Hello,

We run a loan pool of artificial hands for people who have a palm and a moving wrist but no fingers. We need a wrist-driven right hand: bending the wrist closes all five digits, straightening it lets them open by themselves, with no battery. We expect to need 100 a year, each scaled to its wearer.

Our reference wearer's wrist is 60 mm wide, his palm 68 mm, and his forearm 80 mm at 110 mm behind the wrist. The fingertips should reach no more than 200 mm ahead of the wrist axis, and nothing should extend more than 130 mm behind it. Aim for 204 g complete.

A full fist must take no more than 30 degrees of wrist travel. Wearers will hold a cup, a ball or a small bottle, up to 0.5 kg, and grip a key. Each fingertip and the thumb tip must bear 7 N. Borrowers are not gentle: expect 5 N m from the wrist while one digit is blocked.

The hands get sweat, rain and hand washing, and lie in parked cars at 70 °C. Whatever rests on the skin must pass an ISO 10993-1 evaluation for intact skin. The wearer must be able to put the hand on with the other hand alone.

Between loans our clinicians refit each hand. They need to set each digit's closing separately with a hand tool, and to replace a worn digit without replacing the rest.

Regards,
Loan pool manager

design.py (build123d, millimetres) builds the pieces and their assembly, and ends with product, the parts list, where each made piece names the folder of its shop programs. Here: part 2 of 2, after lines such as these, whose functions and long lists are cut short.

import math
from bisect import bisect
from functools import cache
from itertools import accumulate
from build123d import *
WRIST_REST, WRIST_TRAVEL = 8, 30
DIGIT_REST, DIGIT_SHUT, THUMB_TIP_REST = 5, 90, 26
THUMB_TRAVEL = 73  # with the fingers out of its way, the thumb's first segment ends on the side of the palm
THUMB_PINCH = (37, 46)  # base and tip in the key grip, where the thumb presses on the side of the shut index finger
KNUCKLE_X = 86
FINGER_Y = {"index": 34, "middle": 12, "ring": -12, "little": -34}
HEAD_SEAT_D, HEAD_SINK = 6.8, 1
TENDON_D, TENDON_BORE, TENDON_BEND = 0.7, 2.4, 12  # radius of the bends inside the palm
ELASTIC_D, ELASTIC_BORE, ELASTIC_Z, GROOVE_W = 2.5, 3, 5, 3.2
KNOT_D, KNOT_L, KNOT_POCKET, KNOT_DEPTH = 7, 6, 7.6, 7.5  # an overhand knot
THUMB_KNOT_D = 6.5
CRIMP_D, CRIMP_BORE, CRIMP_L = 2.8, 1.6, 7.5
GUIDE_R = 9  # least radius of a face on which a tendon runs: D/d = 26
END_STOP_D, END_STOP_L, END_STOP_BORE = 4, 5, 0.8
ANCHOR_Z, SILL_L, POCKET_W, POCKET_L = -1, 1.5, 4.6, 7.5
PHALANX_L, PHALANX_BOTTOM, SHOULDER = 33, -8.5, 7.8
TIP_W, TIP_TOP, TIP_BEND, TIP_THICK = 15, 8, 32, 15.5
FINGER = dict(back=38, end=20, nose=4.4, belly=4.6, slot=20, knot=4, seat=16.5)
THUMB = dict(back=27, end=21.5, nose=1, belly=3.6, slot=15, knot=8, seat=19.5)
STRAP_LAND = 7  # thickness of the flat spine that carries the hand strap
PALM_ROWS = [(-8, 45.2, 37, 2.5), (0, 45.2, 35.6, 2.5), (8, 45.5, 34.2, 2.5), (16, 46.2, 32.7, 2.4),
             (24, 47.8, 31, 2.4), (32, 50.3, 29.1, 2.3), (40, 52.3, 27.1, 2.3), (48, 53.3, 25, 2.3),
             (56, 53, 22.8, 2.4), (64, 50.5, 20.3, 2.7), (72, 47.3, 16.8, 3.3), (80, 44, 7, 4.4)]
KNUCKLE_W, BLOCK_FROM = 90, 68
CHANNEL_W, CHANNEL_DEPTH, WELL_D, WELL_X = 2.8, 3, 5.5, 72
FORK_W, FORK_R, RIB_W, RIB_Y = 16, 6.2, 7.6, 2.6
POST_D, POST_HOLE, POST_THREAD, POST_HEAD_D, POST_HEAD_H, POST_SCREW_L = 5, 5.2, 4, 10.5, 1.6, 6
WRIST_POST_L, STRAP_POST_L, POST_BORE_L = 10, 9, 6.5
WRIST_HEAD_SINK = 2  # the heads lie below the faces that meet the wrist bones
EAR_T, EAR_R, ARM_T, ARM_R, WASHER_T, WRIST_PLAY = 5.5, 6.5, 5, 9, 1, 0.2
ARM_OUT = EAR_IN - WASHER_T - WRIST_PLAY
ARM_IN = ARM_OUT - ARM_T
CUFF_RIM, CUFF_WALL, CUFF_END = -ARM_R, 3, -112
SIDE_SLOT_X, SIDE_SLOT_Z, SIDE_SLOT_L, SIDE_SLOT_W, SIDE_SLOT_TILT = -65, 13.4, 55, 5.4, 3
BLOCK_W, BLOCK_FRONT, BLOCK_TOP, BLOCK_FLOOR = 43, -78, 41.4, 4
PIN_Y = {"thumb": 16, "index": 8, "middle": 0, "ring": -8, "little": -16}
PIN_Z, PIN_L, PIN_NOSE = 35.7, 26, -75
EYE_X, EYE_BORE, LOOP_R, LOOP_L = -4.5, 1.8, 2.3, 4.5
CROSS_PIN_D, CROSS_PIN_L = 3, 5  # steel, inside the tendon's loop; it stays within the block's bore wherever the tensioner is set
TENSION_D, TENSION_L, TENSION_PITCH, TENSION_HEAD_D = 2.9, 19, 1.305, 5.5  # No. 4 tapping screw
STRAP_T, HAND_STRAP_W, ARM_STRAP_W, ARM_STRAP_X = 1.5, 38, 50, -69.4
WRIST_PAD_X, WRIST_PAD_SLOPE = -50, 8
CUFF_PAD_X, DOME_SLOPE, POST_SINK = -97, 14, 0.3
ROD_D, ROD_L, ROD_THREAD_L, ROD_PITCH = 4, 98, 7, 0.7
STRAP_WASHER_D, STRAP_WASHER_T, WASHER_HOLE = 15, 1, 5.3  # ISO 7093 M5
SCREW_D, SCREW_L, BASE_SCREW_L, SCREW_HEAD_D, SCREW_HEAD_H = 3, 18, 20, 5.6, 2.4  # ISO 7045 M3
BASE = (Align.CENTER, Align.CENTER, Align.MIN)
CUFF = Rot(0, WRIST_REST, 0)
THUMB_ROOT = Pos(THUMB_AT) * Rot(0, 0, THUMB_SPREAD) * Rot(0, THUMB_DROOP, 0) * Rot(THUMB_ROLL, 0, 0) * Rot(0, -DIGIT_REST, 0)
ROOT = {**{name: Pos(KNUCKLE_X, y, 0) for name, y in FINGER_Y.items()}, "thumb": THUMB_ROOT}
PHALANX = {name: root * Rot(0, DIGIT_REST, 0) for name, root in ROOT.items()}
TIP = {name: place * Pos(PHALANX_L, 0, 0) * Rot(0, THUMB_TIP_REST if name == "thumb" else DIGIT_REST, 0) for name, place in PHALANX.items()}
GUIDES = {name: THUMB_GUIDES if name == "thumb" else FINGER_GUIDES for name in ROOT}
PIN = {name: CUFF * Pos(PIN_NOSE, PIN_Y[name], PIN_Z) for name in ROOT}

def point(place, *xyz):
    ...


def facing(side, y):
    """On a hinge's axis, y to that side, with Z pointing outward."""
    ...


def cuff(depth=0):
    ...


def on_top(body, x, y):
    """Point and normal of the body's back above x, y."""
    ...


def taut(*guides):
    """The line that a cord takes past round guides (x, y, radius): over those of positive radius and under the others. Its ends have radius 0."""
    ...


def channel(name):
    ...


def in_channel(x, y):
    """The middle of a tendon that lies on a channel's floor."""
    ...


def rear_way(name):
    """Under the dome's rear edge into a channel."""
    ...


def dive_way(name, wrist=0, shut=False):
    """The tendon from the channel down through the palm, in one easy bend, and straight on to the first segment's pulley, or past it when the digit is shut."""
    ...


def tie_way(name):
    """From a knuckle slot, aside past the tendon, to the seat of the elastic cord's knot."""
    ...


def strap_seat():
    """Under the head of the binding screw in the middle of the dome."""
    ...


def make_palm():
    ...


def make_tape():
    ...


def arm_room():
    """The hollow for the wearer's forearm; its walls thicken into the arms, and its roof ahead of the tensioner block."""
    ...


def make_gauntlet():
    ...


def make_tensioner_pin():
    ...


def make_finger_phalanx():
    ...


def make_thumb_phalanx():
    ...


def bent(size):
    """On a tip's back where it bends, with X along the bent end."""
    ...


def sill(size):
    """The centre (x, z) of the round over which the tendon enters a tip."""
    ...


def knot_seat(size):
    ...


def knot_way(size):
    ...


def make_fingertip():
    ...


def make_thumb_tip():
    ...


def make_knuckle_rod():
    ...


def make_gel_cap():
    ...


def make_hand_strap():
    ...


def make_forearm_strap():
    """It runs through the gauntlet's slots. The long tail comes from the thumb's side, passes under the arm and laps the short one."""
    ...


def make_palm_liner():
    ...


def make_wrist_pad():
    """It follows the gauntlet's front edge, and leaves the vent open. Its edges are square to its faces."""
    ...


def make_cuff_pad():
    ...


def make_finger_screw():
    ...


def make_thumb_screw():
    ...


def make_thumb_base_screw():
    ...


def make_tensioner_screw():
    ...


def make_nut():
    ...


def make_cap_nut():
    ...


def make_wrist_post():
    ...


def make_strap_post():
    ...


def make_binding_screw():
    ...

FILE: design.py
def make_wrist_washer():
    with BuildPart() as washer:
        Cylinder(5, WASHER_T, align=BASE)
        Hole(WASHER_HOLE / 2)
    return washer.part


def make_strap_washer():
    with BuildPart() as washer:
        Cylinder(STRAP_WASHER_D / 2, STRAP_WASHER_T, align=BASE)
        Hole(WASHER_HOLE / 2)
    return washer.part


def make_crimp_sleeve():
    with BuildPart() as sleeve:
        Cylinder(CRIMP_D / 2, CRIMP_L, align=BASE)
        Hole(CRIMP_BORE / 2)
        with Locations((0, 0, CRIMP_L / 3), (0, 0, 2 * CRIMP_L / 3)):
            Torus(CRIMP_D / 2 + 0.3, 0.55, mode=Mode.SUBTRACT)
    return sleeve.part


def make_cross_pin():
    with BuildPart() as cross_pin:
        Cylinder(CROSS_PIN_D / 2, CROSS_PIN_L)
        chamfer(cross_pin.edges().filter_by(GeomType.CIRCLE), 0.3)
    return cross_pin.part


def make_end_stop():
    with BuildPart() as stop:
        Cylinder(END_STOP_D / 2, END_STOP_L, align=BASE)
        Hole(END_STOP_BORE / 2)
        with Locations((0, 0, END_STOP_L / 2)):
            Torus(END_STOP_D / 2 + 1.1, 1.5, mode=Mode.SUBTRACT)
    return stop.part


def make_knot():
    with BuildPart() as coil:
        with BuildSketch(Plane.XZ):
            with Locations((0, 0.3 * KNOT_L), (0, 0.7 * KNOT_L)):
                SlotOverall(KNOT_D, 0.6 * KNOT_L)
            split(bisect_by=Plane.YZ)
        revolve()
    return coil.part


def make_thumb_knot():
    with BuildPart() as coil:
        Cylinder(ELASTIC_D / 2, 9, align=BASE)
        with Locations(Pos(0, 0, 2.4) * Rot(24, 0, 0), Pos(0, 0.2, 4.2) * Rot(0, 28, 50), Pos(0.2, 0, 6) * Rot(-26, 0, 110)):
            Torus(THUMB_KNOT_D / 2 - 1.2, 1.2)
    return coil.part



HELD = Pos(0, 0, max(row[1] for row in PALM_ROWS) + 0.1) * Rot(90, 0, 0)
SIZE = {name: THUMB if name == "thumb" else FINGER for name in ROOT}
NUT_SIDE = {"index": 1, "middle": 1, "ring": -1, "little": -1, "thumb": 1}
ALONG_X = Rot(0, 90, 0)


def at(place, *xyz):
    return [round(v, 3) for v in point(HELD * place, *(xyz or (0, 0, 0)))]


def toward(place, *xyz):
    return [round(v, 5) for v in (point(HELD * place, *xyz) - point(HELD * place, 0, 0, 0)).normalized()]


def stations(body, place, path):
    """A cord's points and directions along a way through a piece."""
    lengths = [0, *accumulate(edge.length for edge in Wire(path.edges()).order_edges())]
    shares = [s / lengths[-1] for s, before in zip(lengths, [-1, *lengths]) if s - before > 0.3]
    return [[body, at(place, *(path @ u)), toward(place, *(path % u))] for u in shares]


def tendon(name):
    pin, first, last = f"{name} pin", f"{name} phalanx", f"{name} tip"
    strand = TENDON_D / 2 + 0.02
    wrap = CROSS_PIN_D / 2 + strand
    loop = [((LOOP_L + CRIMP_L + 2, strand, 0), (-1, 0, 0)), ((LOOP_L, strand, 0), (-1, 0.3, 0)), ((0, wrap, 0), (-1, 0.2, 0)), ((EYE_X, wrap, 0), (-1, 0, 0)),
            ((EYE_X - wrap, 0, 0), (0, -1, 0)), ((EYE_X, -wrap, 0), (1, 0, 0)), ((0, -wrap, 0), (1, 0.2, 0)),
            ((LOOP_L, -strand, 0), (1, 0.3, 0)), ((LOOP_L + 1.5, -strand, 0), (1, 0, 0)), ((LOOP_L + CRIMP_L, -strand, 0), (1, 0, 0))]
    dive, sleeve = dive_way(name), point(PIN[name], LOOP_L + CRIMP_L, -strand, 0)
    if name == "thumb":  # it runs free to the fork: the shorter lever about the wrist suits the thumb's shorter travel
        free, held = [sleeve + (dive @ 0 - sleeve) * 0.05], []
    else:
        mouth = rear_way(name) @ 0.1
        free = [sleeve + (mouth - sleeve) * share for share in (0.1, 0.85, 0.95)]
        held = [mouth, *(in_channel(*p) for p in channel(name)[1:-1] if p[0] < WELL_X - 9)]
    run = [sleeve, *free, *held, dive @ 0]
    guides, size, r = GUIDES[name], SIZE[name], GUIDE_R + strand
    crest, seat = (Plane(PHALANX[name]).to_local_coords(point(TIP[name], x, 0, z)) for x, z in (sill(size), (size["seat"], ANCHOR_Z)))
    entry = Plane(PHALANX[name]).to_local_coords(dive @ 0.9)
    passage = taut((entry.X, entry.Z, 0), (*guides["pulley"], -r), *((*centre, r) for centre in guides["saddles"]),
                   *([(*guides["front"], -r)] if guides["front"] else []), (crest.X, crest.Z, r), (seat.X, seat.Z, 0))
    through = stations(first, PHALANX[name] * Plane.XZ.location, passage)
    return [*([pin, at(PIN[name], *p), toward(PIN[name], *d)] for p, d in loop),
            *([pin if b in free else "palm", at(Location(), *b), toward(Location(), *((c - b).normalized() + (b - a).normalized()))] for a, b, c in zip(run, run[1:], run[2:])),
            *stations("palm", Location(), dive)[:-1],
            *through[1:-3],
            *([last, *station[1:]] for station in through[-3:]),
            [last, at(TIP[name], size["seat"] + END_STOP_L + 0.5, 0, ANCHOR_Z), toward(TIP[name], 1, 0, 0)]]


def elastic(name):
    tied = [[body, p, [-v for v in d]] for body, p, d in stations("palm", Location(), tie_way(name))[:0:-1]]
    return [*tied,
            *stations(f"{name} phalanx", PHALANX[name], Edge.make_line((0, 0, ELASTIC_Z), (PHALANX_L, 0, ELASTIC_Z))),
            *stations(f"{name} tip", TIP[name], knot_way(SIZE[name]))]


def tie_seat(name):
    return Plane(tie_way(name) @ 1, z_dir=tie_way(name) % 1).location


def put(copies, place, direction, travel):
    return {"put": copies, "from": toward(place, *direction), "travel": travel}


def hinge(name, on, moves, place, span, **more):
    return {"name": name, "type": "hinge", "on": on, "moves": moves, "at": at(place), "axis": toward(place, 0, 1, 0), "range": [0, span], **more}


if __name__ == "__main__":
    finger_phalanx, fingertip, gel_cap, pin, tensioner_screw = make_finger_phalanx(), make_fingertip(), make_gel_cap(), make_tensioner_pin(), make_tensioner_screw()
    finger_screw, nut, cap_nut, wrist_post, binding_screw = make_finger_screw(), make_nut(), make_cap_nut(), make_wrist_post(), make_binding_screw()
    washer, sleeve, end_stop, cord_knot, cross_pin = make_wrist_washer(), make_crimp_sleeve(), make_end_stop(), make_knot(), make_cross_pin()
    under_strap = strap_seat() * Pos(0, 0, -STRAP_LAND - STRAP_T)
    cheek, fork_cheek = TIP_W / 2 - HEAD_SINK, FORK_W / 2 - HEAD_SINK
    assembly = Compound(children=[
        HELD * CUFF * make_gauntlet(),  # Gauntlet-1
        HELD * make_palm(),  # Palm-1
        *[HELD * PHALANX[name] * finger_phalanx for name in FINGER_Y],  # Finger phalanx
        *[HELD * TIP[name] * fingertip for name in FINGER_Y],  # Fingertip
        *[HELD * TIP[name] * gel_cap for name in FINGER_Y],  # Gel cap
        HELD * PHALANX["thumb"] * make_thumb_phalanx(),  # Thumb phalanx-1
        HELD * TIP["thumb"] * make_thumb_tip(),  # Thumb tip-1
        HELD * Pos(KNUCKLE_X, 0, 0) * facing(1, ROD_L / 2) * make_knuckle_rod(),  # Knuckle rod-1
        *[HELD * Pos(KNUCKLE_X, 0, 0) * facing(side, KNUCKLE_W / 2) * cap_nut for side in (1, -1)],  # Cap nut
        *[HELD * TIP[name] * facing(-NUT_SIDE[name], cheek) * finger_screw for name in FINGER_Y],  # Finger screw
        HELD * TIP["thumb"] * facing(-1, cheek) * make_thumb_screw(),  # Thumb screw-1
        HELD * THUMB_ROOT * facing(-1, fork_cheek) * make_thumb_base_screw(),  # Thumb base screw-1
        *[HELD * TIP[name] * facing(NUT_SIDE[name], cheek) * nut for name in ROOT],  # Nut
        HELD * THUMB_ROOT * facing(1, fork_cheek) * nut,  # Nut-6
        *[HELD * facing(side, -ARM_IN - WRIST_HEAD_SINK) * wrist_post for side in (-1, 1)],  # Wrist post
        *[HELD * facing(side, ARM_IN + WRIST_HEAD_SINK + WRIST_POST_L) * binding_screw for side in (1, -1)],  # Binding screw
        *[HELD * facing(side, ARM_OUT + WRIST_PLAY / 2) * washer for side in (1, -1)],  # Wrist washer
        *[HELD * PIN[name] * pin for name in ROOT],  # Tensioner pin
        *[HELD * PIN[name] * Pos(EYE_X, 0, 0) * cross_pin for name in ROOT],  # Cross pin
        *[HELD * CUFF * Pos(CUFF_END, PIN_Y[name], PIN_Z) * Rot(0, -90, 0) * tensioner_screw for name in ROOT],  # Tensioner screw
        *[HELD * PIN[name] * Pos(LOOP_L, 0, 0) * ALONG_X * sleeve for name in ROOT],  # Crimp sleeve
        *[HELD * TIP[name] * Pos(SIZE[name]["seat"], 0, ANCHOR_Z) * ALONG_X * end_stop for name in ROOT],  # End stop
        *[HELD * tie_seat(name) * cord_knot for name in ROOT],  # Knot
        *[HELD * TIP[name] * knot_seat(FINGER) * cord_knot for name in FINGER_Y],  # Knot
        HELD * TIP["thumb"] * knot_seat(THUMB) * make_thumb_knot(),  # Thumb knot-1
        HELD * strap_seat() * make_strap_post(),  # Strap post-1
        HELD * under_strap * Pos(0, 0, -STRAP_WASHER_T) * make_strap_washer(),  # Strap washer-1
        HELD * under_strap * Pos(0, 0, -STRAP_WASHER_T) * Rot(180, 0, 0) * binding_screw,  # Binding screw-3
        HELD * under_strap * make_palm_liner(),  # Palm liner-1
        HELD * strap_seat() * Pos(0, 0, -STRAP_LAND - STRAP_T / 2) * make_hand_strap(),  # Hand strap-1
        HELD * CUFF * Pos(ARM_STRAP_X, 0, 0) * Rot(0, SIDE_SLOT_TILT, 0) * make_forearm_strap(),  # Forearm strap-1
        HELD * CUFF * Pos(on_top(arm_room(), WRIST_PAD_X, 0)[0]) * Rot(0, WRIST_PAD_SLOPE, 0) * make_wrist_pad(),  # Wrist pad-1
        HELD * CUFF * Pos(on_top(cuff(CUFF_WALL), CUFF_PAD_X, 0)[0]) * make_cuff_pad(),  # Cuff pad-1
        HELD * make_tape(),  # Tape-1
    ])

    palm = Location()
    digits = list(enumerate(ROOT, 1))
    fingers = digits[:4]
    travel = DIGIT_SHUT - DIGIT_REST
    pin_tail = PIN_NOSE - PIN_L
    take_up = pin_tail - CUFF_END - BLOCK_FLOOR
    natural, black, aluminium = "#f1ecd9 plastic", "#1e1c1b plastic", "aluminium 6061-T6"

    def barrel(length):
        return [{"male": False, "d": POST_THREAD, "pitch": 0.7, "from": [0, 0, -length], "to": [0, 0, POST_BORE_L - length]}]

    product = {
        "name": "Cyborg Beast wrist-driven prosthetic hand, right, 145%",
        "yearly": 100,
        "pieces": {
            "Gauntlet": {"folder": "gauntlet", "material": "ABS", "finish": natural},
            "Palm": {"folder": "palm", "material": "ABS", "finish": black},
            "Finger phalanx": {"folder": "finger_phalanx", "material": "ABS", "finish": natural},
            "Fingertip": {"folder": "fingertip", "material": "ABS", "finish": natural},
            "Thumb phalanx": {"folder": "thumb_phalanx", "material": "ABS", "finish": natural},
            "Thumb tip": {"folder": "thumb_tip", "material": "ABS", "finish": natural},
            "Tensioner pin": {"folder": "tensioner_pin", "material": "ABS", "finish": natural},
            "Palm liner": {"folder": "palm_liner", "material": "foam", "finish": "#d8d2c0 foam"},
            "Wrist pad": {"folder": "wrist_pad", "material": "foam", "finish": "#d8d2c0 foam"},
            "Cuff pad": {"folder": "cuff_pad", "material": "foam", "finish": "#d8d2c0 foam"},
            "Hand strap": {"folder": "hand_strap", "material": "fabric", "finish": "#d8d2c0 fabric"},
            "Forearm strap": {"folder": "forearm_strap", "material": "fabric", "finish": "#e9e4d4 fabric"},
            "Knuckle rod": {"folder": "knuckle_rod", "material": "stainless steel 304", "finish": "stainless steel",
                            "threads": [{"male": True, "d": ROD_D, "pitch": ROD_PITCH, "from": [0, 0, -z], "to": [0, 0, -z - ROD_THREAD_L]} for z in (0, ROD_L - ROD_THREAD_L)]},
            "Cap nut": {"bought": "DIN1587 M4"},
            "Finger screw": {"bought": f"ISO7045 M3x{SCREW_L}"},
            "Thumb screw": {"bought": f"slotted pan head screw ISO 1580, M3 x {SCREW_L}", "material": "steel", "finish": "zinc steel", "grams": 1.2,
                            "threads": [{"male": True, "d": SCREW_D, "pitch": 0.5, "from": [0, 0, 0], "to": [0, 0, -SCREW_L]}]},
            "Thumb base screw": {"bought": f"ISO7045 M3x{BASE_SCREW_L}", "finish": "brass"},
            "Nut": {"bought": "ISO10511 M3"},
            "Tensioner screw": {"bought": f"TAPPING {TENSION_D}x{TENSION_L}"},
            "Wrist post": {"bought": f"Chicago screw barrel 5 x {WRIST_POST_L}, M4", "material": aluminium, "finish": "aluminium", "grams": 0.7, "threads": barrel(WRIST_POST_L)},
            "Strap post": {"bought": f"Chicago screw barrel 5 x {STRAP_POST_L}, M4", "material": aluminium, "finish": "aluminium", "grams": 0.6, "threads": barrel(STRAP_POST_L)},
            "Binding screw": {"bought": f"Chicago screw, slotted, M4 x {POST_SCREW_L}", "material": aluminium, "finish": "aluminium", "grams": 0.5,
                              "threads": [{"male": True, "d": POST_THREAD, "pitch": 0.7, "from": [0, 0, 0], "to": [0, 0, -POST_SCREW_L]}]},
            "Wrist washer": {"bought": "NYLON M5"},
            "Strap washer": {"bought": "large or penny washer ISO7093 M5, 15 x 1, zinc steel", "material": "mild steel", "finish": "zinc steel", "grams": 1.2},
            "Gel cap": {"bought": "gel fingertip grip, size 3", "material": "silicone", "finish": "clear", "grams": 1.8},
            "Crimp sleeve": {"bought": "crimp sleeve for 0.7 mm coated wire", "material": "brass C260", "finish": "nickel", "grams": 0.2},
            "Cross pin": {"bought": f"stainless steel dowel pin, {CROSS_PIN_D} x {CROSS_PIN_L}", "material": "stainless steel 304", "finish": "stainless steel", "grams": 0.3},
            "End stop": {"bought": f"copper stop sleeve for 0.7 mm wire, {END_STOP_D} x {END_STOP_L}", "material": "copper", "finish": "copper", "grams": 0.5},
            "Knot": {"bought": "stopper knot in the 2.5 mm elastic cord", "material": "rubber", "finish": "black rubber", "grams": 0.1},
            "Thumb knot": {"bought": "double stopper knot in the 2.5 mm elastic cord", "material": "rubber", "finish": "black rubber", "grams": 0.2},
            "Tape": {"bought": "PVC tape, 19 mm wide", "material": "PVC", "finish": "#34343a plastic", "grams": 0.1, "flexible": True},
        },
        "bodies": {
            "gauntlet": ["Gauntlet-1"],
            "palm": ["Palm-1", "Knuckle rod-1", "Cap nut-1", "Cap nut-2", "Thumb base screw-1", "Nut-6", "Strap post-1", "Strap washer-1", "Binding screw-3",
                     "Palm liner-1", "Hand strap-1", "Tape-1", *(f"Knot-{k}" for k, _ in digits)],
            **{f"{name} phalanx": [f"Finger phalanx-{k}"] for k, name in fingers},
            **{f"{name} tip": [f"Fingertip-{k}", f"Gel cap-{k}", f"Finger screw-{k}", f"Nut-{k}", f"End stop-{k}", f"Knot-{k + 5}"] for k, name in fingers},
            "thumb phalanx": ["Thumb phalanx-1"],
            "thumb tip": ["Thumb tip-1", "Thumb screw-1", "Nut-5", "End stop-5", "Thumb knot-1"],
            **{f"{name} pin": [f"Tensioner pin-{k}", f"Cross pin-{k}", f"Crimp sleeve-{k}"] for k, name in digits},
            **{f"{name} screw": [f"Tensioner screw-{k}"] for k, name in digits},
        },
        "joins": [["Palm liner-1", "Hand strap-1", "glue"], ["Wrist pad-1", "Gauntlet-1", "glue"], ["Cuff pad-1", "Gauntlet-1", "glue"], ["Tape-1", "Palm-1", "glue"],
                  ["Forearm strap-1", "Gauntlet-1", "tie"],  # round the bars under both slots; the long tail's hooks close on the short tail's loops
                  *([f"Gel cap-{k}", f"Fingertip-{k}", "press"] for k, _ in fingers),  # pulled over the toothed pad, and drawn stretched
                  *([f"Cross pin-{k}", f"Tensioner pin-{k}", "press"] for k, _ in digits),
                  *([f"Cap nut-{k}", "Knuckle rod-1", "glue"] for k in (1, 2)),  # plastic-safe thread locker, here and on the binding screws
                  *([f"Binding screw-{k}", f"Wrist post-{k}", "glue"] for k in (1, 2)), ["Binding screw-3", "Strap post-1", "glue"]],
        "joints": [
            # The wrist has no stop of its own: the fist ends its flexion, and further extension only slackens the tendons
            hinge("wrist", "gauntlet", "palm", palm, WRIST_TRAVEL, holds_by="hand"),
            *(hinge(f"{name} knuckle", "palm", f"{name} phalanx", ROOT[name], THUMB_TRAVEL if name == "thumb" else travel) for name in ROOT),
            *(hinge(f"{name} joint", f"{name} phalanx", f"{name} tip", TIP[name], DIGIT_SHUT - THUMB_TIP_REST if name == "thumb" else travel) for name in ROOT),
            *({"name": f"{name} take-up", "type": "slide", "on": "gauntlet", "moves": f"{name} pin", "at": at(PIN[name], -PIN_L / 2, 0, 0),
               "axis": toward(CUFF, 1, 0, 0), "range": [-take_up, 0]} for name in ROOT),
            *({"name": f"{name} adjuster", "type": "screw", "on": f"{name} pin", "moves": f"{name} screw", "at": at(PIN[name], 4 - PIN_L, 0, 0), "axis": toward(CUFF, 1, 0, 0),
               "pitch": TENSION_PITCH, "range": [360 * mm / TENSION_PITCH for mm in (pin_tail - CUFF_END - TENSION_L, take_up)],
               "after": {f"{name} take-up": -take_up}, "comes_out": True} for name in ROOT),
        ],
        "stops": [*({"joint": f"{name} knuckle", "at": 0, "between": [f"Finger phalanx-{k}", "Palm-1"]} for k, name in fingers),
                  *({"joint": f"{name} joint", "at": 0, "between": [f"Fingertip-{k}", f"Finger phalanx-{k}"]} for k, name in fingers),
                  *({"joint": f"{name} take-up", "at": -take_up, "between": [f"Tensioner pin-{k}", "Gauntlet-1"]} for k, name in digits),
                  *({"joint": f"{name} take-up", "at": 0, "between": [f"Tensioner screw-{k}", "Gauntlet-1"]} for k, name in digits),
                  *({"joint": "thumb knuckle", "at": end, "between": ["Thumb phalanx-1", "Palm-1"]} for end in (0, THUMB_TRAVEL)),
                  {"joint": "thumb joint", "at": 0, "between": ["Thumb tip-1", "Thumb phalanx-1"]}],
        # One tendon serves both joints of a digit, and friction and contact share its stroke between them, not a fixed ratio
        "couples": [
            *({"follows": f"{name} {joint}", "drive": "wrist", "ratio": travel / WRIST_TRAVEL, "cable": True} for name in FINGER_Y for joint in ("knuckle", "joint")),
            *({"follows": f"thumb {joint}", "drive": "wrist", "ratio": angle / WRIST_TRAVEL, "cable": True} for joint, angle in zip(("knuckle", "joint"), THUMB_PINCH)),
        ],
        # No supply, motor or sensor: the wearer's wrist is the only drive.
        "drives": [],
        # Tendons are nylon-coated 7 x 7 steel wire, with an end stop in the tip and a crimped loop at the tensioner. The wrist draws 16.7 to 17.2 of a finger's, and the fist takes 16.3 to 16.6.
        # It draws 8 of the thumb's, and the key grip takes 7.6; the rest presses the thumb on, and its tensioner sets how early.
        # The elastic cords are braided shock cord, each tied at 4 N on a spring balance (about a third of stretch): 18 N mm against 7 of a finger's weight.
        "cables": [*({"d": TENDON_D, "finish": "#c4c2be plastic", "through": tendon(name)} for name in ROOT),
                   *({"d": ELASTIC_D, "finish": "black rubber", "through": elastic(name)} for name in ROOT)],
        "order": [
            {"put": ["Palm-1"]},
            put(["Tape-1"], palm, (0, 1, 1), 20),
            put(["Strap post-1"], strap_seat(), (0, 0, 1), 20),
            put(["Hand strap-1"], strap_seat(), (0, 0, -1), 50),
            *({"put": [copy], "path": [[10 * v for v in toward(strap_seat(), 0, 0, -1)], [75 * v for v in toward(strap_seat(), -1, 0, 0)]]}
              for copy in ("Strap washer-1", "Binding screw-3", "Palm liner-1")),
            *(step for k, name in fingers for step in (
                {"group": name, "steps": [{"put": [f"Finger phalanx-{k}"]}, put([f"Fingertip-{k}"], PHALANX[name], (1, 0, 0), 25),
                                          put([f"Finger screw-{k}"], TIP[name], (0, -NUT_SIDE[name], 0), 25), put([f"Nut-{k}"], TIP[name], (0, NUT_SIDE[name], 0), 10)]},
                put([f"@{name}"], palm, (1, 0, 0), 25))),
            put(["Knuckle rod-1"], palm, (0, -1, 0), 105),
            put(["Cap nut-1"], palm, (0, 1, 0), 12),
            put(["Cap nut-2"], palm, (0, -1, 0), 12),
            {"group": "thumb", "steps": [{"put": ["Thumb phalanx-1"]}, put(["Thumb tip-1"], PHALANX["thumb"], (1, 0, 0), 25),
                                         put(["Thumb screw-1"], THUMB_ROOT, (0, -1, 0), 25), put(["Nut-5"], THUMB_ROOT, (0, 1, 0), 10)]},
            put(["@thumb"], THUMB_ROOT, (1, 0, 0), 25),
            put(["Thumb base screw-1"], THUMB_ROOT, (0, -1, 0), 25),
            put(["Nut-6"], THUMB_ROOT, (0, 1, 0), 10),
            put(["Gauntlet-1"], palm, (-1, 0, 0), 30),
            put(["Wrist washer-1", "Wrist washer-2"], palm, (0, 0, -1), 20),
            put(["Wrist post-1"], palm, (0, -1, 0), 15),
            put(["Wrist post-2"], palm, (0, 1, 0), 15),
            put(["Binding screw-1"], palm, (0, 1, 0), 12),
            put(["Binding screw-2"], palm, (0, -1, 0), 12),
            *(step for k, name in digits for step in (  # each tensioner pin goes in with its cross pin already pressed home
                {"group": f"pin{k}", "steps": [{"put": [f"Tensioner pin-{k}"]}, put([f"Cross pin-{k}"], PIN[name], (0, 0, 1), 10)]},
                put([f"@pin{k}"], CUFF, (1, 0, 0), 30))),
            put([f"Tensioner screw-{k}" for k, _ in digits], CUFF, (-1, 0, 0), 25),
            put(["Wrist pad-1", "Cuff pad-1"], CUFF, (0, 0, -1), 45),
            {"put": [*(f"Knot-{k}" for k in range(1, 10)), "Thumb knot-1"], "in_place": "tied"},
            # Each end stop is swaged on its tendon's stripped end at the bench and pulled to 150 N. The free end is threaded from the pocket to the tensioner.
            *(put([f"End stop-{k}"], TIP[name], (0, 0, -1), 12) for k, name in digits),
            put([f"Crimp sleeve-{k}" for k, _ in digits], CUFF, (0, 0, 1), 15),
            *(put([f"Gel cap-{k}"], TIP[name] * bent(FINGER), (1, 0, 0.3), 35) for k, name in fingers),
            {"put": ["Forearm strap-1"], "in_place": "threaded"},
        ],
        "show": [{"move": {"wrist": WRIST_TRAVEL}, "seconds": 1.5}, {"move": {"wrist": 0}, "seconds": 1.2}, {"move": {"wrist": 18}, "seconds": 1},
                 {"move": {"wrist": WRIST_TRAVEL}, "seconds": 1}, {"move": {"wrist": 0}, "seconds": 1.3}],
        "tools": [{"on": "Palm-1", "at": at(palm, 65, 0, -25), "payload_kg": 0.5}],
        "stands": False,
        "mounted": ["Gauntlet-1"],  # it is strapped to the wearer's forearm
        "spec": {"grams": 204,
                 "work": [{"drive": "wrist", "by": "hand", "out": "index knuckle", "travel": travel}],
                 "loads": [{"on": "Fingertip-1", "newtons": 7, "way": toward(palm, 0, 0, 1), "at": at(TIP["index"] * bent(FINGER), 12, 0, -TIP_THICK)},
                           {"on": "Thumb tip-1", "newtons": 7, "way": toward(TIP["thumb"], 0, 0, 1), "at": at(TIP["thumb"] * bent(THUMB), 12, 0, -TIP_THICK)},
                           # 5 N m at the wrist, on the strap's screw and on a single tendon
                           {"on": "Strap post-1", "newtons": 170, "way": toward(strap_seat(), 0, 0, -1), "at": at(strap_seat())},
                           {"on": "Tensioner pin-1", "newtons": 130, "way": toward(CUFF, 1, 0, 0), "at": at(PIN["index"], EYE_X, 0, 0)}]},
    }
